I'm just back from a toy brand that sells only through its own web shop and the online marketplaces. They want a saucer-shaped quadcopter, a remote-controlled toy drone, with a lit rim and a nozzle in the tail that blows visible water mist. It should look like a film spaceship, with a cockpit dome, engines and guns. They plan 100,000 a year at a low price, so cost matters in every piece.

What they asked for:
- No more than 290 mm across and 75 mm high, to fit the inner box they already ship.
- No more than 115 g ready to fly, with water.
- A 6 minute flight per charge, carrying 3 g of water.
- Flown indoors and in still air outside, with their existing 2.4 GHz handset. It holds its height by itself, senses obstacles on four sides and has an emergency stop.

Most returns of their last drone were for broken propellers, flat batteries and rattles after shipping. So a child must be able to change a propeller or the battery without tools, and to refill the water. The battery charges outside the craft. It must not go in the wrong way round, and nobody should get at the bare cell. The craft must survive a 1 m drop onto a hard floor. Walls and packaging must not touch the rotors, and if one is held, all must stop within half a second. Toy safety standards apply wherever they sell.

On our side it's the usual toy maker's set-up: presses for plastics, rubber and foam, a toolroom, sheet-metal and machining suppliers, wire and cold-forming shops, die cutters, printers and painters, a board assembler, and the regular catalogue houses for motors, cells and small hardware.

## Design

**What the craft must lift and survive**

I plan on about 89 g with water and wires. Each rotor then carries 22 g in hover, and must have thrust left for steering on a tired cell. A 1 m drop brings 0.089 kg × 9.81 × 1 m = 0.87 J, which may arrive on the feet, the rim or the dome. The 6 minutes limit hover to a few amperes from a small cell.

**Four rotors inside a 260 mm disc**

Open arms would be lighter, but walls and packaging would reach the blades. I set the rotors in ducts through a saucer 260 mm across, on a 96 mm square. The propellers are 70 mm and the ducts 81.8 mm at their narrowest, which leaves 5.9 mm at the tips. The ducts are guards; with that gap I count on no extra thrust from them. They stay open above and below, so the electronics must also watch for a held rotor.

**A soft hull instead of a plastic shell**

A deck and 20 mm duct walls in 0.75 mm PP would cover about 0.053 m² and weigh 0.053 × 0.00075 × 900 kg/m³ = 36 g. A foam hull gives on impact, and takes the guns, pipes and louvres in the same moulding. I core it from below to walls of about 3 mm and cut short the hidden duct walls, which leaves 164 cm³. In a dense foam of 150 g a litre that would still be 25 g, too much for the flight time. So it is moulded from expanded PP beads at 75 g a litre, of a small size that fills such walls: 164 × 0.075 = 12 g.

Foam edges tear, so the rim's sides get smoky PP guards with 0.75 mm walls. An upper and a lower half latch together at eight places a side, and four screws a side close them. They hide an LED strip stuck to the hull's edge and let its light through. Left and right are the same mouldings turned half round.

**Gears between motor and propeller**

A propeller takes 2.3 mN m at 12,500 rpm and lifts about 31 g. A 7 × 20 mm coreless motor gives 0.86 mN m at its 2 A limit, so it can't turn this propeller directly. A 50 mm propeller would suit it better, but ideal hover power rises as one over the diameter: 70/50 = 1.4 times, which the flight time can't spare.

One spur stage of 38 and 10 teeth, module 0.3, gives 3.8 to 1. The motor then needs 2.3/3.8 = 0.61 mN m, or 0.67 with gear losses, at 47,500 rpm and 1.6 A. A motor wound for 75,000 rpm at 3.7 V and 0.5 ohm needs 47.5/75 × 3.7 + 1.6 × 0.5 = 3.1 V for that. Cell and plug lose another 4 × 1.6 × 0.06 = 0.4 V, so this takes a little over 3.5 V from the cell. The high speed costs brush life, so motors must be run at this load until they fail.

The 1.45 mm stainless shaft runs in two bronze bushes, 6.4 mm apart between centres. The tooth force is 2.3/5.7 = 0.4 N, so the upper bush carries about 0.6 N: 0.2 MPa at 0.95 m/s, light duty for sintered bronze. An E-clip under the lower bush takes the thrust.

A propeller pressed onto the whole spindle would need an estimated 55 N to change, too much for a child and for the arm below it. So two flats on the gear's hub turn the propeller, and only the last 0.3 mm of the spindle's 2.5 mm grips it: 55 × 0.3/2.5 = 6.6 N.

**One frame for drive, boards and landing**

Gear centres of 7.2 mm must not drift, so one PP moulding holds all four motor cups and shaft tubes. Its arms are channels, 7 mm wide at the root, with zigzag ribs inside and a 6 mm spine on top. Thrust is at most 0.4 N an arm; landing sets the section. I estimate that an arm yields near 11 N upward at the foot and about half of that sideways. Four arms over 3 mm of travel absorb at most 4 × 11 × 0.003 = 0.13 J of the 0.87 J. So posts under the belly stand 3 mm off the floor and stop the arms there. The other 0.74 J is too much for the battery bay's mouth, so skids that strike first are still to be made.

**Mist without heat**

Boiling 3 g of water in 6 minutes takes 3 × 2260/360 = 19 W, more than hovering. A 16 mm ultrasonic disc takes 1.2 W. It sits in a silicone seal between tank and nozzle, and a cotton wick brings the water. The tank lies inside the mock engine block, with its filler neck on top. Ending short of the hull's tail wall it would hold only 2.7 ml, so its inner end reaches 3 mm further, into a notch in that wall.

**Balance, battery and electronics**

The engine block and mist unit, about 7 g at 110 mm behind the centre, are balanced by the 12.5 g cell 61.2 mm ahead of it: 770 against 765 g mm. With the battery's case and bay, I estimate the centre of mass about 4 mm ahead when dry and 1 mm with water.

A pack on a lead behind a screwed door would be cheaper, but needs a tool. The 500 mAh cell is therefore welded into a case that slides in at the nose, latches, and plugs straight into the flight board. A rail refuses it upside down or back to front. Full load is about 8.7 A; the plug takes 12 A and the cell 12.5 A.

The flight board carries the 2.4 GHz receiver, gyro, barometer and motor switches. Current is measured in each motor, and all four stop if one stays at 2 A and under 2 V for 0.2 s. A radio command does the same. A second board under the dome looks four ways by infrared, so the dome is a grade of PP that passes it.

Motor leads run in the arms' channels. Light, lamp and mist leads are taped under the spokes, and a seven-way harness rises between the two masts. Many adhesives hold poorly on the hull's PP, so the tapes and light strips need a rubber-based one, and their hold must be tested.

**Tools for 100,000 a year**

The plastic pieces are injection moulded, and openings are made where the mould halves shut on each other, at 3° or more where the faces are long. Only the tank needs slides. The hull is moulded foam, the seal compression moulded, the felts die cut and the shafts cold headed. Motors, bushes, clips, cell, mist disc, connectors, lights and screws are bought.

**Putting it together and opening it again**

The mist unit is built first, slid from behind over the lower engine shell into the hull's tail, and shut in by the upper shell. Light strips and guards follow. Bushes, motors, feet, shafts and boards go on the frame, which rises into the hull; two screws from below draw the canopy down and clamp the foam. The belly cover closes it, and propellers, filler plug and battery go on last.

A motor comes out downward once the belly cover and its foot are off. Propellers are turned until their flats meet the gear's, and press on by hand.

**Check against the brief**

- Size: met, 260 mm across (limit 290) and 63.4 mm high (limit 75). The skids that the drop calls for may bring it to 75 mm, and no further.
- Mass: met by estimate, about 89 g with water of the 115 g allowed. My own dry budget of 85 g, plus wires, just holds; with a hull of dense foam it would be about 97 g.
- Flight time: not shown. With a hull of dense foam the craft would be 101 g, and 0.5 Ah × 0.9 / 5 A would give 5.4 minutes. At 89 g, hover takes 4.4 × (89/101)^1.5 + 0.6 A for lights and mist = 4.2 A, or 6.4 minutes. That leaves 4 g for the skids and the battery's new release (6.0 minutes at 93 g) and nothing in hand. A timed flight must confirm it; if it falls short, weight must come off or the cell must grow.
- Water: not shown. The rotors can lift 3 g, and with its last 3 mm the tank holds 2.7 + 0.3 cm × 1.2 cm² = 3.06 ml. That is a narrow margin, so its filling must be measured, and the tank lengthened if it holds under 3 ml.
- Lift: to be tested on a thrust stand. I estimate 156 g on a full cell, but 118 g at 3.5 V, only 1.3 times the weight.
- Battery and refill without tools: met for the refill, missed for the battery. It needs no tool, but its latch lies at the edge of the front right duct, below the blades, so the craft must be switched off first. A child will forget, so its release must move to the pack's front end, clear of the ducts. Lengthening the latch's arm won't do: when the barb has moved its 1.35 mm, the arm would be 1.35 × 33/19.5 = 2.3 mm in at the case's front corner, where the gap is 1.6 mm. Catch and strap have to be worked out anew. Neither this release nor the skids for the drop are in the model that follows yet, and both must be made before the craft is released.
- Propeller without tools: likely, but not shown. Going on or off takes about 6.6 N, and an arm yields near 11 N. An interference of 0.08 mm instead of 0.05 mm would reach that, so the bore's tolerance must be worked out. Both hands fit every hub and share a colour, so they need marks. The short grip must be tested to hold at full thrust, 156/4 = 39 g or 0.4 N, also after many changes.
- Battery orientation, closed cell and charging outside the craft: met by the rail, the weld and a pack that comes right out.
- Rotors clear of walls and packaging: met for flat surfaces, since the blades lie below the deck and inside the ducts. Loose packing could still enter the open ducts, so the box must have none: the craft is to lie between two flat cards, not modelled yet, the upper one with holes for the dome and the filler plug.
- Held rotor: 0.2 s as set, to be tested. Full throttle on a full cell also draws about 2 A a motor, so current alone would give false stops. The controller therefore goes by voltage too: a held motor takes 2 A at 2 × 0.5 = 1 V, a turning one above 3 V, and the limit is set at 2 V. The test must also show that no false stops are left. Under 1 V, at low throttle, a held motor stays below 2 A and isn't caught, so a second limit is needed there.
- 1 m drop: missed by estimate; rattles after shipping: to be tested. The weak spots are an arm hit sideways and the mouth of the battery bay, which I estimate yields near 20 N. Stopping 0.87 J at 20 N takes 44 mm, but the 11.6 mm of height left means at least 0.87 J / 0.0116 m = 75 N. So soft skids must strike first and pass the blow to the hull, not to the arms or the bay's mouth; they are still to be sized and drop-tested. Blows on the rim and the dome have yet to be worked out too.
- Handset, height hold and emergency stop: to be tested.
- Obstacle sensing: to be tested, also in daylight outside. Echoes from the craft's own body are not screened, so they must be measured and the controller's threshold set above them.
- Mist output and toy standards: to be tested.
- Price: not costed. Pieces, tools and assembly must be priced before release, and the brand asked for its target.

design.py (build123d, millimetres) builds the pieces and their assembly, and ends with product, the parts list, where each made piece names the folder of its shop programs. Its other words: bodies: what moves as one, the first standing still; joins: how the copies of a body hold; joints: a tree, each at 0 in the pose drawn; after: joints that move first; holds_by: the pair that keeps a setting, or hand, or load; flexible: thin and springy; stops: copies that meet at the end of a range; couples: gears, screws, belts and cables; followers: pushed along until they touch; cables: drawn only; order: each copy with the way it comes from, and how far; show: about six seconds of the product at work; comes_out: pulls right out; limbs: a latch, tab or flap that bends as part of its piece; yearly: how many are made in a year; spec: the ratings, loads, sizes and flows of such a product; drives: what moves each axis; tools: tool points with their payload; balances: it walks, flies, swims or balances. Part 1 of 3:

FILE: design.py
"""Saucer quadcopter: a foam hull with four geared rotors in ducts, lit rim guards and a mist nozzle in the tail (-y)."""

from functools import cache
from math import acos, cos, degrees, hypot, radians, sin, sqrt, tan

from build123d import *


# Walls, draft and screws
PP_WALL, FRAME_WALL, CANOPY_WALL = 0.75, 0.9, 0.75
FOAM_WALL, FOAM_ROOF, FOAM_CRUSH = 3.05, 3.4, 0.4  # small EPP beads at 75 g a litre; the hull is cored out from below
DRAFT, PIN_DRAFT, RIB_DRAFT, FOAM_DRAFT = 1.5, 0.6, 0.8, 2
SHUT_OFF = 3  # the lean of edges where a mould's halves shut on each other
GAP = 0.15  # between mouldings that slip together
SCREW_D, SCREW_L, LONG_SCREW_L, SCREW_HEAD_D, SCREW_HEAD_H = 1.4, 5, 6, 2.7, 1.16  # pan-head tapping screws
PILOT_D, PILOT_L, CLEAR_D, WELL_D = 1.1, 5, 1.6, 3.2
BOSS_D, POST_D, SEAT = 3.2, 4.6, 0.8  # a boss takes the thread, a hollow post the head on a floor SEAT thick

# Saucer
DISC_R, SEAM_Z = 130, 32
DECK_R, DECK_Z, DECK_SLOPE = 71, 46.2, 10
RIM_R, RIM_SLOPE, SHOULDER_R = 121, 15, 2.4
WELL_R, WELL_Z = 64, 40
BELLY_R, BELLY_Z, BELLY_SLOPE, CHINE_R = 72, 16, 11.7, 3
ROTOR_XY, DUCT_R, DUCT_DRAFT = 48, 40.9, 0.8
DIAGONALS = {"front right": 45, "front left": 135, "rear left": 225, "rear right": 315}
ROTOR_R = ROTOR_XY * sqrt(2)

# Deck details
COLLAR_A, COLLAR_B, COLLAR_EDGE_Z, COLLAR_Z = 25.3, 32, 42, 43.8
PAD_X, PAD_W, PAD_L, PAD_Z = 69, 11.5, 23, 47.4
RAMP_R, RAMP_W, RAMP_H, RAMP_GROOVES = 85, 17, 1, (-3, 3)
RIDGE_R, RIDGE_ARC, RIDGE_H = (85, 92), 44, 1.1
PIPE_X, PIPE_W, PIPE_Z, PIPE_RINGS, PIPE_PITCH = 45, 5, 41.3, 6, 5.5
FIN_AT, FIN_W, FIN_L, FIN_Z = (3.3, 46), 4.4, 12, 44
GUN_X, GUN_Y, GUN_W, GUN_L, GUN_Z = 111.9, -6, 12.4, 38, 44.3
BREECH_W, BREECH_L, BREECH_Z = 7, 14, 45.2
BARREL_X, BARREL_W, BARREL_L, BARREL_Z = 102.3, 8, 43, 46
TURRET_X, TURRET_D, TURRET_Z, HATCH_X, HATCH_D, HATCH_Z = 101.3, 16, 47.8, 100, 8, 50.2
STUD_D, STUD_R, STUD_Z, STUDS = 3.2, 8, 45, 12
APRON_X, APRON_D, APRON_Z, MUZZLE_W, MUZZLE_Z = 99, 19, 43.2, 3.4, 42.4
GUN_GROOVE_PITCH = 4.4
PANEL_ANGLE, PANEL_W, PANEL_DEEP = 47, 1, 0.6
DECK_SEAM_ANGLE, DECK_SEAM_R = 57, (104, 112)
VENT_AT, VENT_RING, VENT_DOT = ((97, -40), (101, -57), (91, -71), (74, -90), (49, -94)), 1.4, 1
DUCT_VENT_ANGLES, DUCT_VENT_Z, DUCT_VENT_H = (50, 87, 118), 28.5, 0.2  # on the far walls of the rear ducts
BAND_PIPS = ((24, -87), (16, -90.5))
ARCH_R, ARCH_Z, ARCH_W, ARCH_Y = 185, 46.3, 113, 84
BAND_PLAN, BAND_H = ((0, 86), (25, 82), (29.5, 88), (10, 95), (0, 95)), 1.1
HUMP_BASE, HUMP_TOP, HUMP_Z = (25, 71, 95), (13.3, 76, 86), (44, 49.4)  # half width, from y, to y
LOUVRE_W, LOUVRE_Y, LOUVRE_Z, LOUVRE_PITCH, LOUVRES = 25, 85.5, 46.9, 2.4, 9
NOSE_BAND_Z, NOSE_Y, NOSE_W, NOSE_L, NOSE_Z = 44, 84, 25, 24, 45.6
HOLLOW_GUN, HOLLOW_GUN_X, HOLLOW_HUMP, HOLLOW_HUMP_Y = (13, 31), 108.3, (18, 16), 83
HOLLOW_NOSE_ARC, HOLLOW_ARCH, BRIDGE_W, BAY_EXIT_Y = 46, (76, 14), 37, 100
POCKET_SIDE, POCKET_CORNER, RELIEF_Z, TAIL_WALL_Z = 47.2, 11.5, 31.5, 26.5
RELIEFS = ((-22, 22, -74, -34), (-96, 96, -92.6, -57), (34, 96, 0, 71), (-96, -34, 0, 71))  # x and y from and to: there the ducts' walls end at RELIEF_Z, to save weight
LEAD_GROOVE, SPOKE_GROOVE_R, DECK_GROOVE_R, DECK_TAPE_R = (2, 0.9), (38, 66), (75, 91), 81  # under the side spokes and decks
HOLLOW_Z, HOLLOW_COLLAR = 39.8, (19.6, 25)  # under the canopy
TAIL_Y, TAIL_R = -96, 125  # the hollow arc that the engine block lies against

# Rim guards
GUARD_R, GUARD_END_X, GUARD_PLAY, LIP_R = 121.5, 55.3, 0.4, 126.5
LOWER_GUARD_R, LOWER_END_X, LOWER_EAR_W = 126.8, 57.5, 5.4
EAR_ANGLES, EAR_R, EAR_TIP_R, EAR_W = (-57.5, -24, 24, 57.5), 117, 111.8, (7, 13)
LATCH_ANGLES, LATCH_ARC = [-58.5, -42.5, -26.5, -10.5, 10.5, 26.5, 42.5, 58.5], 2.6
HOOK_R, HOOK_T, HOOK_BARB, HOOK_Z, BAR_Z = 128.35, 0.75, 0.7, 34.3, 33
STRIP_T, STRIP_W, STRIP_ARC = 0.9, 3, 116

# Canopy
CANOPY_A, CANOPY_B, CANOPY_Z = 15.6, 20.1, 43.3  # a spheroid about x
CANOPY_GROOVES, GROOVE_R, GROOVE_DEEP = (-10.2, -3.3, 3.3, 10.2), 0.5, 0.3
BEAD_W, BEAD_H = 2, 1.5
CANOPY_BOSS_D, CANOPY_PILOT_Z, SPIGOT_H = 3.8, 60.4, 1.5
BAFFLE, BAFFLE_T, BAFFLE_LAP = (12.6, 16.4), 1, 1.5  # half axes

# Engine block
BLOCK_Y, PLATE_UP, PLATE_DOWN = -116, 3.4, 5
WING_X, TIP_X, TIP_R = 27.8, 54.3, 4.3
WING_ROWS = ((27.8, -120, 4.6, 7.4), (36, -118, 4.4, 6.3), (44, -116.2, 4, 5.3), (52, -114.8, 3.7, 4.4), (60, -113, 3.2, 3.6))  # x, rear edge, height at shoulder and at root
WING_ROOT_Y, WING_DROP = -94, 0.6  # the lower half is the deeper
RIB_X, RIB_PITCH, RIBS, RIB_W, RIB_H = 28.5, 3.3, 9, 0.9, 0.4
POD_X, POD_END_Y, POD_DISH_R, POD_DISH = 22.5, -122, 3.6, 0.5
POD_PROFILE = ((-94, 6), (-99.3, 6), (-99.3, 5.5), (-100.6, 5.5), (-100.6, 5), (-112, 5), (-112, 5.3), (-117, 5.3), (-117, 5.6), (-118.2, 5.6), (POD_END_Y, 4.5))  # y, radius
POD_FLUTES, POD_FLUTE_STEP, BADGE_Y = 7, 19, -107
POD_TEETH, POD_TOOTH_STEP, POD_TOOTH_W = 5, 20, 0.9
BLOCK_SCREWS, BOSS_DROP = ((14, -103), (35, -106)), 2  # the upper bosses reach below the seam
TONGUE_W, TONGUE_BEHIND, TONGUE_H, CRUSH_RIB = 11, 5.3, 2.6, 9  # a foam tongue at each screw

# Mist unit, along its own axis from the inner face of the grille
MIST_Y, MIST_Z = -120.2, 35
NOZZLE_R, NOZZLE_WALL, MOUTH_L, SKIRT_L, FLUTES = 10.9, 1, 4.8, 9, 14
GRILLE_T, WINDOW_R, GRILLE_BAR, GRILLE_RING = 0.8, 7.4, 1.4, (2.2, 3.3)
BAR_NOTCH_R, BAR_NOTCH = 6.2, (1.1, 0.2)
LUG_X, LUG_T = 13.2, 2.4
LAMP_D, LAMP_DROP, LAMP_LUG_D, LAMP_Z = 3, 11.4, 5.2, 0.2
DISC_D, FOIL_T, CERAMIC_T, CERAMIC_BORE = 16, 0.15, 0.55, 8.4  # 16 mm mist disc
SOLDER_AT, DIMPLE_R, DIMPLE_H = (5.6, 130), 4.2, 0.7
SEAL_D, SEAL_BORE, SEAL_L = 17.7, 12.8, 2.6
SEAL_LIP_R, SEAL_SQUEEZE, LEAD_ANGLE, LEAD_NOTCH = 7.8, 0.25, 20, 2.2
TANK_R, TANK_L, FLANGE_R, COWL_R = 7.2, 26.2, 9.65, 8.1
NECK_Y, NECK_D, NECK_Z, PLUG_D, PLUG_H, PLUG_GRIP = -106, 9.2, 51.4, 10.4, 1.4, 3
LUG_END, NECK_BORE, VENT_D, LAMP_STOP = 7.3, 7.4, 0.8, (1.6, 10.9)
WICK_D, FELT_D, FELT_BORE, FELT_T = 5, 12.6, 4.8, 2
FOIL_Z = -(SEAL_L + FOIL_T + CERAMIC_T) / 2

# Rotor: module 0.3 spur pair, 3.8 to 1
PROP_R, HUB_D, HUB_TOP, HUB_L = 35, 5.6, 37.8, 8.2
BLADE_ROWS = (  # radius, leading edge ahead and below the hub's top, chord, fall of the trailing edge
    (1.5, 1.7, 0.3, 3.6, 1.4), (5.7, 1.6, 0.4, 6.8, 3), (9.9, 1.4, 0.5, 10.4, 4.8), (14.1, 1.2, 0.7, 11.2, 4.9), (18.3, 1, 0.9, 10.7, 4.3),
    (22.5, 0.8, 1.1, 9.9, 3.7), (26.7, 0.6, 1.4, 9, 3.1), (30.9, 0.4, 1.6, 8, 2.5), (35.1, 0.2, 1.8, 6.8, 2))
BLADE_EDGE, BLADE_T, CAMBER = 0.35, (1.1, 1), 0.04  # the greatest thickness at the root and at the tip
AEROFOIL = ((0, 0), (0.02, 0.5), (0.07, 0.8), (0.17, 0.95), (0.35, 1), (0.6, 0.92), (0.78, 0.78), (0.9, 0.55), (1, 0))  # share of the chord and of the swell; full nearly to its edges, so that it fills
MODULE, GEAR_TEETH, PINION_TEETH, SHIFT, DEDENDUM = 0.3, 38, 10, 0.4, 1.4
GEAR_BACKLASH, PINION_BACKLASH, PINION_PRESS = 0.09, 0.01, 0.03
CENTRES = MODULE * (GEAR_TEETH + PINION_TEETH) / 2
GEAR_FACE, GEAR_WEB, GEAR_CORE_R, GEAR_HUB_D, GEAR_HUB_L, PINION_FACE = 1.6, 0.9, 4, 3.2, 4.4, 3.3
DRIVE_FLATS = 2.6  # across the two flats on the gear's hub that turn the propeller
MOTOR_D, MOTOR_L, MOTOR_SHAFT_D, MOTOR_SHAFT_L = 7, 20, 1, 4.5  # 720 coreless motor
BUSH_BORE, BUSH_D, BUSH_L, BUSH_PROUD, END_PLAY = 1.5, 3, 2, 0.2, 0.15
SHAFT_D, SHAFT_TOP, SHAFT_TAIL, SHAFT_COLLAR_D, SHAFT_COLLAR_H = 1.45, 35.2, 1, 2.6, 0.5
SPINDLE_D, SPINDLE_CONE, SPINDLE_POINT = 1.2, 0.4, 0.2  # the propeller's smooth seat
PRESS, GEAR_PRESS, PROP_PRESS, PROP_GRIP = 0.06, 0.02, 0.05, 0.3  # only the spindle's last PROP_GRIP holds a propeller, so that a child can change it
CLIP_GROOVE, CLIP_SLOT, CLIP_D, CLIP_T, CLIP_MOUTH = 1.2, 0.34, 3.2, 0.3, 1  # E-clip DIN 6799 1.2

FRAME_Z, FRAME_T, FRAME_SIDE, FRAME_CORNER = 27, PP_WALL, 39.4, 3
TRAY_Z, BOARD_TOP, CUP_Z, TUBE_Z = 21.4, 22.5, 17, 19
ARM_W, ARM_Z, ARM_BRACES, BRACE_T, LEAD_ROOM = (7, 5.6), (TRAY_Z, 21.8), 7, 0.72, 1  # width and underside at the tray and at the cup
SPINE_T, SPINE_H, SPINE_R = 1.1, 6, (17, 46)  # level to the first radius, then falling to the arm's top
CUP_GRIP, FOOT_Z, FOOT_SLIT, FOOT_SLIT_Z = 3, 9.5, 1.9, 2.8
LOOP_Y, LOOP_W, LOOP_T, LOOP_BAR = 4.65, 5.2, 1, 1.5  # each foot hangs by two loops on the barbs of its cup
BARB_W, BARB_Y, BARB_Z = 2, 5.4, 19
MOTOR_R, MOTOR_Z = ROTOR_R - CENTRES, FRAME_Z - 1
SHAFT_Z, CLIP_Z = FRAME_Z + BUSH_PROUD + END_PLAY, TUBE_Z - BUSH_PROUD - END_PLAY - CLIP_T
GEAR_Z = SHAFT_Z + SHAFT_COLLAR_H
SPINDLE_Z = GEAR_Z + GEAR_HUB_L
MAST_Y, MAST_D, SENSOR_Z = 7.5, 4.7, 54
MAST_SPIGOTS = ((MAST_Y, 3.4), (-MAST_Y, 3))  # y and diameter: unlike, so that the sensor board fits one way only
HARNESS_SLOT, WINDOW_X, WINDOW_Y, WINDOW_W, WINDOW_L = (13, 6), 12, 15.4, 7, (12, 17)
BOARD_T, BOARD_SIDE, BOARD_TIP, BOARD_SCREW_X, BOARD_HOLE = 0.8, 36.4, 20.5, 17.5, 1.7
BOARD_Z = BOARD_TOP - BOARD_T
BOARD_NECK_W, ACCESS_D, REST_D, REST_R = 10, 3.6, 2.2, 18
SENSOR_W, SENSOR_L = 21, 26
CORNER_R = (FRAME_SIDE / 2 - FRAME_CORNER) * sqrt(2)
COVER_SCREWS = ((CORNER_R, 0), (-CORNER_R, 0), (0, -CORNER_R), (7.6, 21.4), (-7.6, 21.4))
COVER_Z, COVER_SIDE, COVER_CORNER, TUB_WALL, BAY_START_Y = 8.3, 48.6, 12.2, 0.8, 12
MOUTH_Y, FLARE_L, FLARE, RAIL_H, TIE_Z = 81, 2.5, 1, 2, 14
STRAP_Y, STRAP_L, STRAP_LEG, GUSSET_H = 74, 6, 1.3, 6
CAP_D, CAP_T, CAP_FLAT, CAP_Z, HANGER_Z = 10, 1.2, 0.6, 44.3, 38.5
BUMPER_D, BUMPER_Z = 5, 3  # three screw posts and the strap's legs meet the floor before the arms yield
FLOOR_Z = COVER_Z + PP_WALL
CELL, CELL_Y, PLUG_BACK = (20, 42, 8), 6.8, 3  # an 802040 cell with its protection board; its pocket takes 21 x 43.5 x 9.5, for tolerance and swelling
CELL_PAD, CELL_PLAY = (14, 26, 2), 0.8
CASE_Y, CASE_W, CASE_L, CASE_H, CASE_WALL, CASE_PLAY = 33.4, 23, 50.5, 10.3, 0.8, 0.25
GRIP_TAB, LID_LIP, SHEAR = (14, 4.5, 1), 1, 0.2
INLET, PLUG_NOSE, PLUG_Z, INLET_LEAD = (8.4, 5.8, 7.6), (6, 5, 3), 6.2, 0.6  # outlines of the battery socket and of the nose of its plug
STOP_T = 1.3
INLET_Y = CASE_Y - STOP_T - INLET[1] / 2 - 0.3
LATCH_GAP, LATCH_T, LATCH_BARB, LATCH_L, LATCH_OPEN = 1.6, 2.3, 1.35, 19.5, 4.2  # a side-release arm on the battery case
LATCH_OUT, LATCH_TIP = LATCH_GAP + LATCH_T, STRAP_Y - STRAP_L / 2 - CASE_Y - 0.3
LATCH_ROOT = LATCH_TIP - LATCH_L
BAY_W = CASE_W + LATCH_OUT + 2 * CASE_PLAY
ROOF_Z = FLOOR_Z + CASE_H + PP_WALL + CASE_PLAY
AIR_SLOT, AIR_SLOT_Y, AIR_SLOT_PITCH, AIR_SLOTS = (12, 2.6), (-12, 2), 3.8, (7, 9)
CELL_WINDOW, CELL_WINDOW_Y = (19, 15.5), (42.8, 60.5)
KEY_Y, KEY_D, KEY_FLANGE, KEY_GUIDE_Z = 13.5, 3.6, 0.9, 12
KEY_PLAY, KEY_TRAVEL, KEY_PROUD = 0.35, 0.25, 1
SWITCH, PLUNGER_D, PLUNGER_H = (5.1, 5.1, 1.2), 2, 0.5
WIRE_SLOT, WIRE_D, MOTOR_WIRE_D, POWER_WIRE_D, TAPE = (3.6, 3), 0.6, 0.8, 1.1, (6, 13.6, 0.2)

# Sockets and pads on the flight board
SOCKET_SIZES = {"Motor": (5.9, 4.5, 6), "Light": (4.3, 3.2, 4.2), "Tail": (6.8, 3.2, 4.2), "Sensor": (10.5, 3.2, 4.2)}  # JST PH, Molex PicoBlade
MOTOR_SOCKET_R, LIGHT_SOCKET_X, TAIL_SOCKET_Y = 14.2, 12, -17
PLUG_PROUD, PLUG_TIGHT = 1.3, 0.04
AERIAL_PAD = (-16, 6)
BAROMETER_AT, BAROMETER_PAD, BAROMETER_HOLLOW = (7.3, 13), (4, 4.5, 3), (2.2, 2.7, 1.1)  # the hollow takes a BMP280, 2 x 2.5 x 0.95
HARNESS_WAYS, HARNESS_PITCH = 7, 1.25

UP = (Align.CENTER, Align.CENTER, Align.MIN)
DOWN = (Align.CENTER, Align.CENTER, Align.MAX)
CUT, COMMON = Mode.SUBTRACT, Mode.INTERSECT
FLIP = Rot(X=180)


def rise(run, angle):
    return run * tan(radians(angle))


def polar(r, angle):
    return r * cos(radians(angle)), r * sin(radians(angle))


def deck(r):
    return DECK_Z - rise(min(r, RIM_R) - DECK_R, DECK_SLOPE) - rise(max(r - RIM_R, 0), RIM_SLOPE)


def belly(r):
    return BELLY_Z + rise(max(r - BELLY_R, 0), BELLY_SLOPE)


def post(d, root, tip, mode=Mode.ADD, angle=PIN_DRAFT):
    """A round feature along z that is d across at its tip and widens toward its root."""
    radii = (d / 2 + rise(abs(tip - root), angle), d / 2)
    with Locations((0, 0, min(root, tip))):
        Cone(*(radii if tip > root else radii[::-1]), abs(tip - root), align=UP, mode=mode)


def drafted(sketch, root, tip, angle=DRAFT, edge=0):
    """The sketch at height root, narrowing toward height tip, where its edge may be rounded."""
    with BuildPart() as prism:
        extrude(sketch, abs(tip - root), dir=(0, 0, 1), taper=angle)
        if edge:
            fillet(prism.edges().group_by(Axis.Z)[-1], edge)
    return Pos(Z=root) * (prism.part if tip > root else prism.part.mirror(Plane.XY))


def outline(width, length, corner=0, at=(0, 0), turn=0):
    with BuildSketch() as plan:
        with Locations(at):
            RectangleRounded(width, length, corner, rotation=turn) if corner else Rectangle(width, length, rotation=turn)
    return plan.sketch


def disc(d, at=(0, 0)):
    with BuildSketch() as plan:
        with Locations(at):
            Circle(d / 2)
    return plan.sketch


def cone_on(a, b, height):
    """An ellipse on z = 0 that narrows upward."""
    with BuildPart() as body:
        for z in (0, height):
            with BuildSketch(Plane.XY.offset(z)):
                Ellipse(a - rise(z, DRAFT), b - rise(z, DRAFT))
        loft(ruled=True)
    return body.part


def spun(points, start=0, arc=360):
    """A body revolved about z from its (radius, height) corners."""
    with BuildPart() as body:
        with BuildSketch(Plane.XZ.rotated((0, 0, start))):
            Polygon(*points, align=None)
        revolve(axis=Axis.Z, revolution_arc=arc)
    return body.part


def turned(points, start=0, arc=360, mode=Mode.ADD):
    add(spun(points, start, arc), mode=mode)


# ---------------------------------------------------------------- hull and rim guards
@cache
def saucer(inset=0):
    """The plain saucer, or what lies inset under its skin."""
    edge = DISC_R - rise(3, DRAFT)
    with BuildPart() as body:
        with BuildSketch(Plane.XZ) as section:
            Polygon((0, BELLY_Z), (BELLY_R, BELLY_Z), (edge, belly(edge)), (DISC_R, SEAM_Z), (edge, deck(edge)), (RIM_R, deck(RIM_R)), (DECK_R, DECK_Z), (WELL_R, WELL_Z), (0, WELL_Z), align=None)
            chine, _, shoulder = section.vertices().filter_by(lambda v: v.X > LIP_R).sort_by(Axis.Y)
            fillet(chine, CHINE_R)
            fillet(shoulder, SHOULDER_R)
            if inset:
                offset(amount=-inset, kind=Kind.INTERSECTION)
        revolve(axis=Axis.Z)
    return Rot(Z=90) * body.part


def deck_layer(height, r0=DECK_R, r1=RIM_R):
    """Corners of a ring that reaches from the seam up to a height over the deck."""
    return (r0, SEAM_Z), (r1, SEAM_Z), (r1, deck(r1) + height), (r0, deck(r0) + height)


@cache
def guard_plan(bore, play=0):
    """The right guard from above: a band with four ears."""
    with BuildSketch() as plan:
        Circle(DISC_R + 2)
        Circle(bore - play, mode=CUT)
        with BuildSketch(mode=Mode.PRIVATE) as ear:
            if bore == GUARD_R:
                tip, root = (w / 2 + play for w in EAR_W)
                Polygon((EAR_TIP_R - play, -tip), (bore + 1, -root), (bore + 1, root), (EAR_TIP_R - play, tip), align=None)
                fillet(ear.vertices().group_by(Axis.X)[0], 3.5 + play)
            else:  # the lower ears only carry the screws' posts
                SlotCenterPoint((EAR_R + 5, 0), (EAR_R, 0), LOWER_EAR_W + 2 * play)
        add([ear.sketch.rotate(Axis.Z, angle) for angle in EAR_ANGLES])
        with Locations((GUARD_END_X - play, 0)):
            Rectangle(DISC_R, 3 * DISC_R, align=(Align.MIN, Align.CENTER), mode=COMMON)
    return plan.sketch


def guard_bed():
    """What the right guard and its light strip take out of the foam."""
    with BuildPart() as lip:
        add(saucer(PP_WALL + 0.05))
        turned(((0, 0), (LIP_R - rise(SEAM_Z, 1), 0), (LIP_R, SEAM_Z), (LIP_R - rise(SEAM_Z, 1), 2 * SEAM_Z), (0, 2 * SEAM_Z)), mode=COMMON)
        split(bisect_by=Plane.XY.offset(RELIEF_Z))
    with BuildPart() as bed:
        extrude(Pos(Z=SEAM_Z) * guard_plan(GUARD_R, GUARD_PLAY), BELLY_Z)
        extrude(Pos(Z=BELLY_Z) * guard_plan(LIP_R - 1.8, 4 * GUARD_PLAY), SEAM_Z - BELLY_Z)
        add(lip.part, mode=CUT)
        with Locations(*[polar(EAR_R, angle) for angle in EAR_ANGLES]):
            post(BOSS_D + 0.4, DECK_Z, SEAM_Z, angle=1)
    return bed.part


def ramp():
    """The grooved ramp and the curved ridge on the right spoke's outer end."""
    with BuildPart() as panel:
        turned(deck_layer(RAMP_H, r1=RAMP_R + 1), -20, 40)
        Box(2 * DISC_R, RAMP_W, 2 * DISC_R, mode=COMMON)
        with BuildPart(mode=CUT):
            with Locations(*[(0, y) for y in RAMP_GROOVES]):
                Box(2 * DISC_R, PANEL_W, 2 * DISC_R)
            turned(deck_layer(RAMP_H - PANEL_DEEP, DECK_R - 1), -30, 60, CUT)
        turned(deck_layer(RIDGE_H, *RIDGE_R), -RIDGE_ARC / 2, RIDGE_ARC)
    return panel.part


def mock_gun():
    """Housing, barrel and studded turret on the right of the deck."""
    foot = deck(GUARD_R) - 1
    with BuildPart() as gun:
        add(drafted(outline(GUN_W, GUN_L, 1.5, (GUN_X, GUN_Y)), foot, GUN_Z, FOAM_DRAFT, 0.8))
        with Locations((GUN_X, GUN_Y)), GridLocations(GUN_GROOVE_PITCH, GUN_L, 2, 2):
            post(PANEL_W, BREECH_Z, deck(GUN_X) + 0.8, CUT, FOAM_DRAFT + 2)
        with Locations((GUN_X, GUN_Y - GUN_L / 2)), GridLocations(GUN_GROOVE_PITCH, 1, 3, 1):
            add(drafted(disc(MUZZLE_W), foot, MUZZLE_Z, FOAM_DRAFT, 1.1))
        add(drafted(disc(APRON_D, (APRON_X, 0)), foot, APRON_Z, FOAM_DRAFT, 1))
        add(drafted(outline(BREECH_W, BREECH_L, 1.5, (GUN_X, GUN_Y)), GUN_Z - 1, BREECH_Z, FOAM_DRAFT, 0.6))
        add(drafted(outline(BARREL_W, BARREL_L, 3.7, (BARREL_X, GUN_Y)), foot, BARREL_Z, FOAM_DRAFT, 3))
        add(drafted(disc(TURRET_D, (TURRET_X, 0)), foot, TURRET_Z, FOAM_DRAFT, 2))
        add(drafted(disc(HATCH_D, (HATCH_X, 0)), TURRET_Z - 2, HATCH_Z, FOAM_DRAFT, 2.2))
        with Locations((TURRET_X, 0)), PolarLocations(STUD_R, STUDS, 180 / STUDS):
            add(drafted(disc(STUD_D), foot, STUD_Z, FOAM_DRAFT, 1))
    return gun.part


def mock_pipe():
    """The ringed pipe along the right spoke, and the pad at its end."""
    with BuildPart() as pipe:
        add(drafted(outline(PAD_W, PAD_L, PAD_W / 2 - 0.4, (PAD_X, 0)), WELL_Z - 1, PAD_Z, FOAM_DRAFT, 0.6))
        with Locations((PAD_X, 0)):
            post(2 * VENT_DOT, PAD_Z, PAD_Z - 0.2, CUT, 30)
        add(drafted(outline(PIPE_RINGS * PIPE_PITCH + 10, PIPE_W, 1, (PIPE_X, 0)), WELL_Z - 1, PIPE_Z, FOAM_DRAFT, 0.7))
        with Locations((PIPE_X, 0)), GridLocations(PIPE_PITCH, 1, PIPE_RINGS, 1):
            add(drafted(outline(3.4, PIPE_W + 2, 1.4), WELL_Z - 1, PIPE_Z + 0.7, FOAM_DRAFT, 1))
    return pipe.part


def collar():
    with BuildPart() as mound:
        for a, b, z in ((COLLAR_A + 0.1, COLLAR_B + 0.1, WELL_Z - 1), (COLLAR_A, COLLAR_B, COLLAR_EDGE_Z), (CANOPY_A + BEAD_W + 0.3, CANOPY_B + BEAD_W + 0.3, COLLAR_Z)):
            with BuildSketch(Plane.XY.offset(z)):
                Ellipse(a, b)
        loft(ruled=True)
    return mound.part


def arch(height):
    """The crown of the tail deck, a height over its plain line."""
    with BuildPart() as crown:
        with BuildSketch(Plane.XZ.offset(ARCH_Y - 4)):
            with Locations((0, ARCH_Z - ARCH_R)):
                Circle(ARCH_R + height)
            with Locations((0, SEAM_Z + 1)):
                Rectangle(ARCH_W, 30, align=(Align.CENTER, Align.MIN), mode=COMMON)
        extrude(amount=GUARD_R - ARCH_Y - 4)
    return crown.part


def band_plan(way):
    with BuildSketch() as plan:
        corners = [(x, way * y) for x, y in BAND_PLAN[1:-1]]
        Polygon(*(corners + [(-x, y) for x, y in corners[::-1]] + [(0, way * BAND_PLAN[0][1])])[::way], align=None)
    return plan.sketch


def tail_deck():
    """The arched deck over the engine block with its band and louvred hump."""
    with BuildPart() as band:
        add(arch(BAND_H))
        add(drafted(band_plan(-1), WELL_Z, HUMP_Z[1], FOAM_DRAFT), mode=COMMON)
    with BuildPart() as tail:
        for (half, y0, y1), z in zip((HUMP_BASE, HUMP_TOP), HUMP_Z):
            with BuildSketch(Plane.XY.offset(z)):
                Polygon((-half, -y1), (half, -y1), (half * 0.8, -y0), (-half * 0.8, -y0), align=None)
        loft(ruled=True)
        add(drafted(outline(LOUVRE_W, 12, 3, (0, -LOUVRE_Y - 6)), HUMP_Z[1] + 0.2, LOUVRE_Z, 15), mode=CUT)
        with Locations((0, -LOUVRE_Y - 0.5)), GridLocations(LOUVRE_PITCH, 1, LOUVRES, 1):
            post(0.6, HUMP_Z[1] + 0.2, LOUVRE_Z + 0.2, CUT, 6)
        add(arch(0))
        add(band.part)
    return tail.part


def panel_lines(angle, r0, r1):
    """Four grooves across the deck, alike on both sides, fore and aft."""
    arc = degrees(PANEL_W / r1)
    with BuildPart() as lines:
        for way in (angle, 180 - angle, 180 + angle, -angle):
            turned(((r0, deck(r0) - PANEL_DEEP), (r1, deck(r1) - PANEL_DEEP), (r1, DECK_Z), (r0, DECK_Z)), way - arc / 2, arc)
    return lines.part


def vent_marks():
    """Rosettes that the mould's steam vents leave on the deck and in the rear ducts, and pips on the tail's band."""
    rosette = [(0, 0), *[polar(VENT_RING, 72 * k) for k in range(5)]]
    crown = lambda x: ARCH_Z - ARCH_R + sqrt(ARCH_R**2 - x**2)
    dot, low_dot = drafted(disc(VENT_DOT), -0.3, 0.3, 15), drafted(disc(VENT_DOT + 0.4), -0.2, DUCT_VENT_H, 40)
    spots = [(side * x + u, y + v) for x, y in VENT_AT for side in (-1, 1) for u, v in rosette]
    marks = [Pos(x, y, max(deck(hypot(x, y)), crown(x))) * dot for x, y in spots]
    marks += [Pos(side * x, y, crown(x) + BAND_H) * dot for x, y in BAND_PIPS for side in (-1, 1)]
    for side in (-1, 1):
        for angle in DUCT_VENT_ANGLES:
            wall = Pos(side * ROTOR_XY, -ROTOR_XY, DUCT_VENT_Z) * Rot(Z=side * (angle - 90)) * Pos(Y=DUCT_R) * Rot(X=90)
            marks += [wall * Pos(1.2 * u, 1.2 * v) * low_dot for u, v in rosette]
    return marks


def lead_groove():
    """For the right strip's leads, in the undersides of spoke and deck"""
    width, deep = LEAD_GROOVE
    with BuildPart() as groove:
        with BuildSketch(Plane.XZ):
            for (r0, r1), under in ((SPOKE_GROOVE_R, lambda r: WELL_Z - FOAM_ROOF), (DECK_GROOVE_R, lambda r: deck(r) - FOAM_WALL)):
                Polygon((r0, SEAM_Z + 1), (r1, SEAM_Z + 1), (r1, under(r1) + deep), (r0, under(r0) + deep), align=None)
        extrude(amount=width / 2, both=True)
    return groove.part


def tail_cut():
    """The engine block's place, but for four tongues: its plates crush the inner ones, and ribs in its wings the outer."""
    plates = [height - PP_WALL + FOAM_CRUSH for height in (PLATE_UP, PLATE_DOWN)]
    with BuildPart() as cut:
        with Locations((0, TAIL_Y - TAIL_R)):
            post(2 * TAIL_R, 0, SEAM_Z, angle=DRAFT)
            post(2 * TAIL_R, 2 * SEAM_Z, SEAM_Z, angle=DRAFT)
        for (x, y), (up, down) in zip(BLOCK_SCREWS, (plates, (TONGUE_H, TONGUE_H))):
            with Locations((-x, y), (x, y)):
                plan = outline(TONGUE_W, 20, 2, (0, 10 - TONGUE_BEHIND))
                add([drafted(plan, SEAM_Z, SEAM_Z + up), drafted(plan, SEAM_Z, SEAM_Z - down)], mode=CUT)
                post(POST_D, BELLY_Z, SEAM_Z - BOSS_DROP, angle=1)
                post(BOSS_D, SEAM_Z - BOSS_DROP, SEAM_Z, angle=1)
                post(BOSS_D, SEAM_Z + up + 1, SEAM_Z, angle=1)
    return cut.part


def hull_hollows():
    """The cored underside, which leaves walls round the ducts, the frame and the tail, and pads under the guards' ears"""
    t, lip, nose = FOAM_WALL, LIP_R - FOAM_WALL - 0.2, DISC_R - FOAM_WALL - 0.8
    with BuildPart() as hollows:
        turned(((0, 0), (lip + 0.4, 0), (lip, deck(lip) - t - 0.6), (RIM_R - 4, deck(RIM_R - 4) - t), (DECK_R + 1, deck(DECK_R + 1) - t), (WELL_R + 0.6, WELL_Z - FOAM_ROOF), (0, WELL_Z - FOAM_ROOF)))
        turned(((RIM_R - 5, 0), (nose + 0.5, 0), (nose, deck(nose) - t - 0.2), (RIM_R - 5, deck(RIM_R - 5) - t - 0.1)), 90 - HOLLOW_NOSE_ARC / 2, HOLLOW_NOSE_ARC)
        for side in (-1, 1):
            add(drafted(outline(*HOLLOW_GUN, 3, (side * HOLLOW_GUN_X, GUN_Y)), SEAM_Z, GUN_Z - FOAM_ROOF))
            add(drafted(disc(TURRET_D - 2 * t, (side * TURRET_X, 0)), SEAM_Z, TURRET_Z - FOAM_ROOF))
            add(drafted(outline(PAD_W - 2 * t, PAD_L - 2 * t - 1, 2.3, (side * PAD_X, 0)), SEAM_Z, PAD_Z - FOAM_ROOF))
        add(drafted(outline(*HOLLOW_HUMP, 3, (0, HOLLOW_HUMP_Y)), SEAM_Z, NOSE_Z - FOAM_ROOF))
        add(drafted(outline(*HOLLOW_HUMP, 3, (0, -HOLLOW_HUMP_Y)), SEAM_Z, LOUVRE_Z - FOAM_ROOF))
        with BuildPart():
            add(arch(0.2 - FOAM_ROOF))
            add(drafted(outline(*HOLLOW_ARCH, 0, (0, TAIL_Y + HOLLOW_ARCH[1] / 2)), SEAM_Z, ARCH_Z), mode=COMMON)
        with PolarLocations(ROTOR_R, 4, 45):
            post(2 * (DUCT_R + FOAM_ROOF), DECK_Z + 1, BELLY_Z - 1, CUT)
        with Locations((0, TAIL_Y - TAIL_R)):
            post(2 * (TAIL_R + t + 0.3), DECK_Z + 1, BELLY_Z - 1, CUT)
        with PolarLocations(0, 2), Locations(*[Rot(Z=angle) for angle in EAR_ANGLES]):
            pad = BOSS_D / 2 + t + 0.5
            add(drafted(outline(20, 2 * pad, pad - 0.2, (EAR_R + 10 - pad, 0)), DECK_Z, SEAM_Z, PIN_DRAFT), mode=CUT)
        with Locations((0, STRAP_Y)):  # a pad under the nose cap
            post(CAP_D, DECK_Z, HANGER_Z - FOAM_CRUSH, CUT, FOAM_DRAFT)
        add(drafted(outline(POCKET_SIDE + 2 * t + 0.8, POCKET_SIDE + 2 * t + 0.8, POCKET_CORNER + t + 0.4, turn=45), DECK_Z, BELLY_Z - 1, PIN_DRAFT), mode=CUT)
        add([drafted(outline(ROTOR_R - 10, BRIDGE_W, turn=angle), DECK_Z, BELLY_Z - 1, PIN_DRAFT) for angle in (45, 135)], mode=CUT)
        split(bisect_by=Plane.XY.offset(BELLY_Z - 0.5))
    return hollows.part


def hull_pockets():
    """Room for frame, arms, canopy, battery and wires; the arms and the bay's strap crush the roofs of their slots"""
    low = BELLY_Z - 1
    between = lambda x0, x1, y0, y1: outline(x1 - x0, y1 - y0, at=((x0 + x1) / 2, (y0 + y1) / 2))
    left, right = (LATCH_OUT / 2 + side * (BAY_W / 2 + STRAP_LEG + 1) for side in (-1, 1))
    with BuildPart() as pockets:
        add(drafted(outline(POCKET_SIDE, POCKET_SIDE, POCKET_CORNER, turn=45), low, WELL_Z - FOAM_ROOF, PIN_DRAFT))
        for width, roof in ((ARM_W[0] + 0.4, FRAME_Z - FOAM_CRUSH), (SPINE_T + 1.4, SEAM_Z)):
            add([drafted(outline(ROTOR_R, width, turn=angle), low, roof) for angle in (45, 135)])
        add(Pos(Z=SEAM_Z) * cone_on(*HOLLOW_COLLAR, HOLLOW_Z - SEAM_Z))
        add(Pos(Z=COLLAR_Z + 1) * FLIP * cone_on(CANOPY_A + 0.2, CANOPY_B + 0.2, COLLAR_Z + 1 - HOLLOW_Z))
        # the battery's whole way, with its latch; the bay's strap; the flight board's neck; the nose cap
        add(drafted(between(left, right, CASE_Y - 0.5, BAY_EXIT_Y), low, ROOF_Z))
        add(drafted(between(left + 0.3, right - 0.3, STRAP_Y - STRAP_L / 2 - 0.5, STRAP_Y + STRAP_L / 2 + 0.5), low, ROOF_Z + FRAME_WALL - FOAM_CRUSH))
        add(drafted(between(-BOARD_NECK_W / 2 - 0.8, BOARD_NECK_W / 2 + 0.8, CORNER_R, CASE_Y + 1), low, FRAME_Z - 1))
        with Locations((0, STRAP_Y)):
            post(CAP_D + 0.2, DECK_Z + 1, CAP_Z + FOAM_CRUSH, angle=FOAM_DRAFT)
            post(BOSS_D, DECK_Z + 1, HANGER_Z - 1)
        add([drafted(between(*relief), low, RELIEF_Z) for relief in RELIEFS])
        add(drafted(between(-GUARD_END_X, GUARD_END_X, -DISC_R, -ARCH_Y), low, TAIL_WALL_Z))
        add(drafted(between(-TANK_R - 0.3, TANK_R + 0.3, TAIL_Y - 1, TAIL_Y + 5), low, MIST_Z + TANK_R + 0.2, PIN_DRAFT))  # a notch for the tank's inner end
        with PolarLocations(CORNER_R + 6, 3, 180, 270):
            add(drafted(outline(12, WIRE_SLOT[0] + 0.2), low, BELLY_Z + WIRE_SLOT[1]))
    return pockets.part


@cache
def make_hull():
    with BuildPart() as hull:
        add(saucer())
        add([panel_lines(PANEL_ANGLE, RIDGE_R[1], GUARD_R + 1), panel_lines(DECK_SEAM_ANGLE, *DECK_SEAM_R)], mode=CUT)
        add([collar(), ramp(), ramp().rotate(Axis.Z, 180), tail_deck()])
        add([drafted(band_plan(1), WELL_Z - 1, NOSE_BAND_Z, FOAM_DRAFT), drafted(outline(NOSE_W, NOSE_L, 6, (0, NOSE_Y)), WELL_Z - 1, NOSE_Z, 12, 1.5)])
        with PolarLocations(ROTOR_R, 4, 45):
            mouth = DUCT_R + rise(SEAM_Z, DUCT_DRAFT)
            turned(((0, 0), (mouth, 0), (DUCT_R, SEAM_Z), (mouth, 2 * SEAM_Z), (0, 2 * SEAM_Z)), mode=CUT)
        bed = guard_bed()
        add([tail_cut(), bed, bed.rotate(Axis.Z, 180)], mode=CUT)
        add(hull_pockets(), mode=CUT)
        fin, gun, pipe = drafted(outline(FIN_W, FIN_L, 1.5), WELL_Z - 1, FIN_Z, 8, 0.6), mock_gun(), mock_pipe()
        fins = [Pos(side * FIN_AT[0], way * FIN_AT[1]) * fin for side in (-1, 1) for way in (-1, 1)]
        add([gun, pipe, gun.mirror(Plane.YZ), pipe.rotate(Axis.Z, 180), *fins, *vent_marks()])
        add(hull_hollows(), mode=CUT)
        add([lead_groove(), lead_groove().rotate(Axis.Z, 180)], mode=CUT)
    return hull.part


def guard_shell(bore, z0, z1):
    """The right guard's skin between two heights, notched at its ends for the tip of a wing."""
    with BuildPart() as shell:
        extrude(Pos(Z=z0) * guard_plan(bore), z1 - z0)
        add(saucer(), mode=COMMON)
        add(saucer(PP_WALL), mode=CUT)
        with Locations((TIP_X, 0, SEAM_Z)):
            Cylinder(TIP_R + 0.3, 3 * DISC_R, rotation=(90, 0, 0), mode=CUT)
    return shell.part


def at_latches(points, arc, mode=Mode.ADD):
    """A section at each latch; what is added narrows upward."""
    body = spun(points, -arc / 2, arc)
    if mode == Mode.ADD:
        body &= drafted(outline(10, radians(arc) * HOOK_R + 0.1, at=(HOOK_R, 0)), BELLY_Z + 8, DECK_Z, RIB_DRAFT)
    add([body.rotate(Axis.Z, angle) for angle in LATCH_ANGLES], mode=mode)


WINDOW = ((HOOK_R - 0.2, BAR_Z), (DISC_R + 1, BAR_Z), (DISC_R + 1, DECK_Z), (HOOK_R - 0.2, DECK_Z))
HOOK_ARC, HOOK_FACE, CATCH_Z = LATCH_ARC - 0.3, HOOK_R + HOOK_T, BAR_Z + GAP
UNDER_BARB = ((HOOK_FACE - rise(CATCH_Z - BELLY_Z, DRAFT), BELLY_Z), (DISC_R + 1, BELLY_Z), (DISC_R + 1, CATCH_Z), (HOOK_FACE, CATCH_Z))


@cache
def make_upper_guard():
    with BuildPart() as guard:
        with Locations(*[polar(EAR_R, angle) for angle in EAR_ANGLES]):
            post(BOSS_D, DECK_Z, SEAM_Z)
            post(PILOT_D, SEAM_Z, SEAM_Z + PILOT_L, CUT)
        add(saucer(PP_WALL / 2), mode=COMMON)
        add(guard_shell(GUARD_R, SEAM_Z, DECK_Z))
        at_latches(WINDOW, LATCH_ARC, CUT)
    return guard.part


@cache
def make_lower_guard():
    root, barb = HOOK_R - rise(HOOK_Z - SEAM_Z, DRAFT), HOOK_FACE + HOOK_BARB
    with BuildPart() as guard:
        with Locations(*[polar(EAR_R, angle) for angle in EAR_ANGLES]):
            post(POST_D, BELLY_Z, SEAM_Z)
        at_latches(((root - rise(SEAM_Z - BELLY_Z, DRAFT), BELLY_Z), (DISC_R, BELLY_Z), (DISC_R, SEAM_Z), (root, SEAM_Z)), HOOK_ARC + 0.7)
        add(saucer(PP_WALL / 2), mode=COMMON)
        add(guard_shell(LOWER_GUARD_R, BELLY_Z, SEAM_Z))
        split(bisect_by=Plane.YZ.offset(LOWER_END_X))
        at_latches(((root, SEAM_Z), (HOOK_FACE, SEAM_Z), (barb, CATCH_Z), (barb, CATCH_Z + 0.3), (HOOK_FACE - 0.1, HOOK_Z), (HOOK_R, HOOK_Z)), HOOK_ARC)
        at_latches(UNDER_BARB, HOOK_ARC, CUT)
        with Locations(*[polar(EAR_R, angle) for angle in EAR_ANGLES]):
            post(WELL_D, BELLY_Z, SEAM_Z - SEAT, CUT)
            post(CLEAR_D, SEAM_Z - SEAT, SEAM_Z, CUT)
    return guard.part


# ---------------------------------------------------------------- canopy
def dome(inset):
    """The canopy's spheroid with its four grooves; with an inset, plain."""
    with BuildPart() as body:
        with BuildSketch():
            Ellipse(CANOPY_A - inset, CANOPY_B - inset)
            Rectangle(4 * CANOPY_A, 2 * CANOPY_B, align=(Align.CENTER, Align.MIN), mode=COMMON)
            if not inset:
                a, b = (r + GROOVE_R - GROOVE_DEEP for r in (CANOPY_A, CANOPY_B))
                with Locations(*[(x, b * sqrt(1 - (x / a) ** 2)) for x in CANOPY_GROOVES]):
                    Circle(GROOVE_R, mode=CUT)
        revolve(axis=Axis.X, revolution_arc=180)
    return Pos(Z=CANOPY_Z) * body.part


@cache
def make_canopy():
    with BuildPart() as bosses:
        with Locations((0, MAST_Y), (0, -MAST_Y)):
            post(CANOPY_BOSS_D, CANOPY_Z + CANOPY_B, SENSOR_Z + BOARD_T)
            post(PILOT_D - 0.05, SENSOR_Z + BOARD_T, CANOPY_PILOT_Z, CUT)
            post(PILOT_D, SENSOR_Z + BOARD_T, SENSOR_Z + BOARD_T + 0.6, CUT, 45)  # leads the screw in
        add(dome(CANOPY_WALL / 2), mode=COMMON)
    with BuildPart() as canopy:
        with BuildSketch(Plane.XY.offset(COLLAR_Z)):
            Ellipse(CANOPY_A + BEAD_W, CANOPY_B + BEAD_W)
        extrude(amount=BEAD_H)
        fillet(canopy.edges().group_by(Axis.Z)[-1], 0.9)
        add(dome(0))
        split(bisect_by=Plane.XY.offset(COLLAR_Z))
        with BuildSketch(Plane.XY.offset(COLLAR_Z)):  # a spigot enters the hull's hatchway
            Ellipse(CANOPY_A, CANOPY_B)
        extrude(amount=-SPIGOT_H)
        add(dome(CANOPY_WALL), mode=CUT)
        with BuildSketch(Plane.XY.offset(COLLAR_Z)):
            Ellipse(CANOPY_A - CANOPY_WALL + 0.05, CANOPY_B - CANOPY_WALL + 0.05)
        extrude(amount=-SPIGOT_H, mode=CUT)
        add(bosses.part)
    return canopy.part


@cache
def make_baffle():
    """Shuts the gap between sensor board and canopy, so that the emitters above don't shine on the receivers below"""
    with BuildPart() as baffle:
        with BuildSketch():
            Ellipse(*BAFFLE)
            SlotOverall(SENSOR_L - 2 * BAFFLE_LAP, SENSOR_W - 2 * BAFFLE_LAP, rotation=90, mode=CUT)
        extrude(amount=BAFFLE_T)
    return baffle.part


@cache
def make_nose_cap():
    """Hangs the mouth of the battery bay on the hull; the canopy hides it from behind"""
    with BuildPart() as cap:
        post(CAP_D, 0, CAP_T, angle=DRAFT)
        add(drafted(outline(2 * CAP_FLAT, CAP_D, at=(CAP_D / 2, 0)), CAP_T, 0), mode=CUT)  # a flat keeps the gate's vestige off the hull
        fillet(cap.edges().group_by(Axis.Z)[-1], 0.5)
        post(BOSS_D, 0, HANGER_Z - CAP_Z)
        post(PILOT_D, HANGER_Z - CAP_Z, 0, CUT)
        post(PILOT_D, HANGER_Z - CAP_Z, HANGER_Z - CAP_Z + 0.4, CUT, 45)
    return cap.part


# ---------------------------------------------------------------- engine block: both shells rise from their seam at z = 0
@cache
def wing(inset, drop):
    """The right wing with its ribs, before its rear is flattened; with an inset, plain."""
    with BuildPart() as body:
        for x, rear, shoulder, root in WING_ROWS:
            rear, shoulder, root = rear + inset, shoulder + drop - inset, root + drop - inset
            run = 1.3 * shoulder
            slope = (root - shoulder) / (WING_ROOT_Y - rear - run)
            with BuildSketch(Plane.YZ.offset(x)):
                with BuildLine():
                    Bezier((rear, -0.3), (rear + 0.05, 0.55 * shoulder), (rear + 0.45 * run, shoulder - 0.55 * run * slope), (rear + run, shoulder))
                    Polyline((rear + run, shoulder), (WING_ROOT_Y, root), (WING_ROOT_Y, -0.3), (rear, -0.3))
                make_face()
        loft()
        with BuildSketch(Plane.XZ):
            with Locations(((WING_X + max(inset, 0) + TIP_X) / 2, 0)):
                Rectangle(TIP_X - WING_X - max(inset, 0), 20)
            with Locations((TIP_X, 0)):
                Circle(TIP_R - max(inset, 0))
        extrude(amount=DISC_R, mode=COMMON)
        if inset == 0:
            with BuildPart():
                with Locations(*[(RIB_X + k * RIB_PITCH, 0) for k in range(RIBS)]):
                    Box(RIB_W, 3 * DISC_R, 30)
                add(wing(-RIB_H, drop), mode=COMMON)
    return body.part


def pod(inset):
    """The right pod with its rings and fluted cone, or the plain room inside it."""
    (y0, r0), (y1, r1) = POD_PROFILE[-2:]
    bore = min(r for _, r in POD_PROFILE[:-1]) - inset
    profile = ((WING_ROOT_Y, bore), (y0, bore), (y1, bore - 0.9)) if inset else POD_PROFILE
    with BuildPart() as body:
        with BuildSketch():
            Polygon((0, WING_ROOT_Y), *[(-r, y) for y, r in profile], (0, y1), align=None)
        revolve(axis=Axis.Y)
        if not inset:
            start, end = Vector(0, y0 - 0.2, r0 + 0.35), Vector(0, y1, r1 + 0.35)
            flute = Plane(start, z_dir=end - start)
            with Locations(*[Rot(Y=(k - (POD_FLUTES - 1) / 2) * POD_FLUTE_STEP) * flute.location for k in range(POD_FLUTES)]):
                Cylinder(0.65, (end - start).length + 0.5, align=UP, mode=CUT)
            ring_y, ring_r = POD_PROFILE[1]  # teeth round its root
            with Locations(*[Rot(Y=(k - (POD_TEETH - 1) / 2) * POD_TOOTH_STEP) * Pos(0, ring_y - 0.1, ring_r + 0.5) for k in range(POD_TEETH)]):
                Cylinder(POD_TOOTH_W, WING_ROOT_Y - ring_y + 1, rotation=(-90, 0, 0), align=UP, mode=CUT)
            with BuildSketch():  # past its outer groove the hull's arc would leave a feather of this ring, so it ends there
                with Locations((POD_PROFILE[2][1], ring_y)):
                    Rectangle(1, WING_ROOT_Y - ring_y, align=Align.MIN)
            revolve(axis=Axis.Y.reverse(), revolution_arc=90 - (POD_TEETH - 1) / 2 * POD_TOOTH_STEP, mode=CUT)
        add(before(POD_END_Y + (inset + POD_DISH) * bool(inset) + 0.05), mode=COMMON)
    return Pos(X=POD_X) * body.part

def before(y):
    """All that lies ahead of a rear face which leans forward from y at the seam."""
    with BuildPart() as room:
        with BuildSketch(Plane.YZ):
            Polygon((y - rise(10, DRAFT), -10), (0, -10), (0, 20), (y + rise(20, DRAFT), 20), align=None)
        extrude(amount=DISC_R, both=True)
    return room.part


@cache
def engine_form(upper, inset=0):
    """Plate, wings, pods and cowl as one body; with an inset, the room inside them."""
    with BuildPart() as form:
        with Locations((0, WING_ROOT_Y, -0.3)):
            Box(WING_X + 2, DISC_R, (PLATE_UP if upper else PLATE_DOWN) - inset + 0.3, align=(Align.MIN, Align.MAX, Align.MIN))
        add(wing(inset, 0 if upper else WING_DROP))
        add(before(BLOCK_Y + inset), mode=COMMON)
        add(pod(inset))
        mirror(about=Plane.YZ)
        if upper:
            with Locations((0, WING_ROOT_Y, MIST_Z - SEAM_Z)):
                Cylinder(COWL_R - inset, WING_ROOT_Y - BLOCK_Y - 1, rotation=(90, 0, 0), align=UP)
        split(bisect_by=Plane.XY.offset(-0.2 * bool(inset)))
    return form.part


def block_screws():
    return [(side * x, y) for x, y in BLOCK_SCREWS for side in (-1, 1)]


def engine_shell(upper):
    d, end = (BOSS_D, -BOSS_DROP) if upper else (POST_D, BOSS_DROP)
    with BuildPart() as room:
        Box(DISC_R, 3 * DISC_R, 10, align=DOWN)
        add(engine_form(upper, PP_WALL / 2))
    with BuildPart() as posts:
        with Locations(*block_screws()):
            post(d, 10, end)
        with Locations(*block_screws()[2:]):  # ribs that crush the outer tongues
            add([drafted(outline(CRUSH_RIB, FRAME_WALL, turn=turn), 8, TONGUE_H - FOAM_CRUSH, RIB_DRAFT) for turn in (0, 90)])
        add(room.part, mode=COMMON)
    with BuildPart() as shell:
        add(engine_form(upper))
        add(engine_form(upper, PP_WALL), mode=CUT)
        add(posts.part)
        with Locations((0, TAIL_Y - TAIL_R)):
            Cylinder(TAIL_R - GAP, 30, mode=COMMON)
        # room for the nozzle's skirt
        with Locations((0, MIST_Y + SKIRT_L + GAP)):
            Box(2 * (NOZZLE_R + GAP), 20, 30, align=(Align.CENTER, Align.MAX, Align.CENTER), mode=CUT)
    return shell.part


@cache
def make_upper_engine_shell():
    with BuildPart() as shell:
        add(engine_shell(upper=True))
        with BuildPart(mode=Mode.PRIVATE) as badges:
            with BuildSketch(Plane.XY.offset(PLATE_UP)):
                with Locations((POD_X, BADGE_Y), (-POD_X, BADGE_Y)):
                    Ellipse(3, 2.6)
            extrude(amount=5)
            with Locations((POD_X, BADGE_Y), (-POD_X, BADGE_Y)):
                Cylinder(POD_PROFILE[5][1] - 0.25, 10, rotation=(90, 0, 0), mode=CUT)
        add(badges.part, mode=CUT)
        with Locations((0, MIST_Y + LUG_END + GAP)):
            Box(2 * (LUG_X + POST_D / 2 + GAP), 20, 30, align=(Align.CENTER, Align.MAX, Align.CENTER), mode=CUT)
        with BuildPart():  # the cowl's lip bears on the tank
            with Locations(Location((0, MIST_Y + SKIRT_L + GAP, MIST_Z - SEAM_Z), (-90, 0, 0))):
                Cylinder(COWL_R - 0.2, 3, align=UP)
                Cylinder(TANK_R - 0.06, 3, align=UP, mode=CUT)
            split(bisect_by=Plane.XY.offset(MIST_Z - SEAM_Z + 2))
        with Locations((0, NECK_Y)):
            post(NECK_D + 2 * GAP, 20, 0, CUT)
            Box(NECK_D - 2, NECK_D, 30, align=(Align.CENTER, Align.MAX, Align.MIN), mode=CUT)  # open toward the nozzle
        with Locations(*block_screws()):
            post(PILOT_D, -BOSS_DROP, PLATE_UP - 0.6, CUT)
    return shell.part


@cache
def make_lower_engine_shell():
    with BuildPart() as shell:
        add(engine_shell(upper=False))
        with Locations((POD_X, POD_END_Y + POD_DISH), (-POD_X, POD_END_Y + POD_DISH)):
            Cylinder(POD_DISH_R, 2, rotation=(90, 0, 0), align=UP, mode=CUT)
        with Locations(*block_screws()):
            post(WELL_D, 10, BOSS_DROP + SEAT, CUT)
            post(CLEAR_D, BOSS_DROP + SEAT, BOSS_DROP, CUT)
    return shell.part


# ---------------------------------------------------------------- mist unit: z points aft from the grille's inner face, y up
@cache
def make_nozzle():
    bore = NOZZLE_R - NOZZLE_WALL
    with BuildPart() as nozzle:
        mouth, skirt = rise(MOUTH_L, DRAFT), rise(SKIRT_L, PIN_DRAFT)
        turned(((0, 0), (bore - skirt, 0), (bore, -SKIRT_L), (NOZZLE_R - skirt, -SKIRT_L), (NOZZLE_R, 0), (NOZZLE_R - mouth, MOUTH_L), (bore, MOUTH_L), (bore - 0.6, GRILLE_T), (0, GRILLE_T)))
        with PolarLocations(NOZZLE_R + 0.9, FLUTES, 90):
            post(2.3, -SKIRT_L, 0, CUT)
            post(2.3, MOUTH_L, 0, CUT, DRAFT)
        with BuildSketch():
            Circle(WINDOW_R)
            Rectangle(GRILLE_BAR, 2 * NOZZLE_R, mode=CUT)
            Rectangle(2 * NOZZLE_R, GRILLE_BAR, mode=CUT)
            Circle(GRILLE_RING[1], mode=CUT)
            Circle(GRILLE_RING[0])
        extrude(amount=GRILLE_T, mode=CUT)
        with Locations((0, 0, GRILLE_T)), PolarLocations(BAR_NOTCH_R, 4):
            Box(BAR_NOTCH[0], GRILLE_BAR + 0.2, BAR_NOTCH[1], align=DOWN, mode=CUT)
        # ears for the screws, and slots for the tank's lugs
        for side in (-1, 1):
            add(drafted(outline(POST_D + 1, POST_D + 2 * GAP + 0.3, at=(side * NOZZLE_R, 0)), -SKIRT_L, GRILLE_T - LUG_T), mode=CUT)
            with BuildSketch(Plane.XY.offset(GRILLE_T - LUG_T)):
                with Locations((side * LUG_X, 0)):
                    Circle(POST_D / 2)
                with Locations((side * (NOZZLE_R + 0.5), 0)):
                    Rectangle(2, WELL_D)
            extrude(amount=LUG_T)
            with Locations((side * LUG_X, 0)):
                post(WELL_D, GRILLE_T, GRILLE_T - LUG_T + SEAT, CUT)
                post(CLEAR_D, GRILLE_T, GRILLE_T - LUG_T, CUT)
        # lug for a 3 mm lamp, and a slot for its flange and the leads
        with Locations((0, -LAMP_DROP)):
            post(LAMP_LUG_D, 0, MOUTH_L, angle=DRAFT)
            post(4, -SKIRT_L, LAMP_Z + 1, CUT)
            Cylinder(LAMP_D / 2 - 0.04, 2 * SKIRT_L + 2, mode=CUT)
    return nozzle.part


def tank_bores():
    """Water space, seat of the seal, notch for the disc's leads and pilots of the screws."""
    with BuildPart() as bores:
        post(2 * (TANK_R - PP_WALL - rise(TANK_L, PIN_DRAFT)), -SEAL_L, PP_WALL - TANK_L, angle=0.5)
        post(SEAL_D, 0, -SEAL_L)
        with PolarLocations(FLANGE_R + 0.1, 1, LEAD_ANGLE - 90):
            Box(2, LEAD_NOTCH, SEAL_L + 2, align=DOWN)
        with Locations((LUG_X, 0), (-LUG_X, 0)):
            post(PILOT_D, GRILLE_T - LUG_T, GRILLE_T - LUG_T - PILOT_L)
    return bores.part


@cache
def make_tank():
    neck_at, neck_top = MIST_Y - NECK_Y, NECK_Z - MIST_Z
    seat, end = -SEAL_L, -TANK_L
    with BuildPart() as tank:
        turned(((0, end - 0.2), (2, end - 0.2), (TANK_R - rise(TANK_L, PIN_DRAFT), end), (TANK_R, seat - 1.2), (FLANGE_R, seat - 0.9), (FLANGE_R, 0), (0, 0)))
        with Locations(Plane((0, 0, neck_at), z_dir=(0, 1, 0))):
            post(NECK_D - 0.3, 0, neck_top)
        with BuildPart():  # lugs for the nozzle's screws
            tip, root = BOSS_D / 2 + 0.3, BOSS_D / 2 + 0.3 + rise(LUG_X, PIN_DRAFT)
            with BuildSketch(Plane.XY.offset(-LUG_END)):
                with Locations((LUG_X, 0), (-LUG_X, 0)):
                    Circle(tip)
                Polygon((-LUG_X, -tip), (0, -root), (LUG_X, -tip), (LUG_X, tip), (0, root), (-LUG_X, tip), align=None)
            extrude(amount=LUG_END + GRILLE_T - LUG_T)
            turned(((0, -LUG_END), (2 * LUG_X, rise(2 * LUG_X, 1) - LUG_END), (2 * LUG_X, 0), (0, 0)), mode=COMMON)
        with BuildSketch(Plane.YZ):  # stop behind the lamp's flange
            Polygon((-TANK_R, 0), (-LAMP_STOP[1], 0), (-LAMP_STOP[1], GRILLE_T - LUG_T - 0.1), (0.1 - FLANGE_R, seat - 0.8), (-TANK_R, seat - 0.8), align=None)
        extrude(amount=LAMP_STOP[0] / 2, both=True)
        add(tank_bores(), mode=CUT)
        with Locations(Plane((0, 0, neck_at), z_dir=(0, 1, 0))):
            post(NECK_BORE - 2 * rise(neck_top, PIN_DRAFT), neck_top, 0, CUT)
    return tank.part
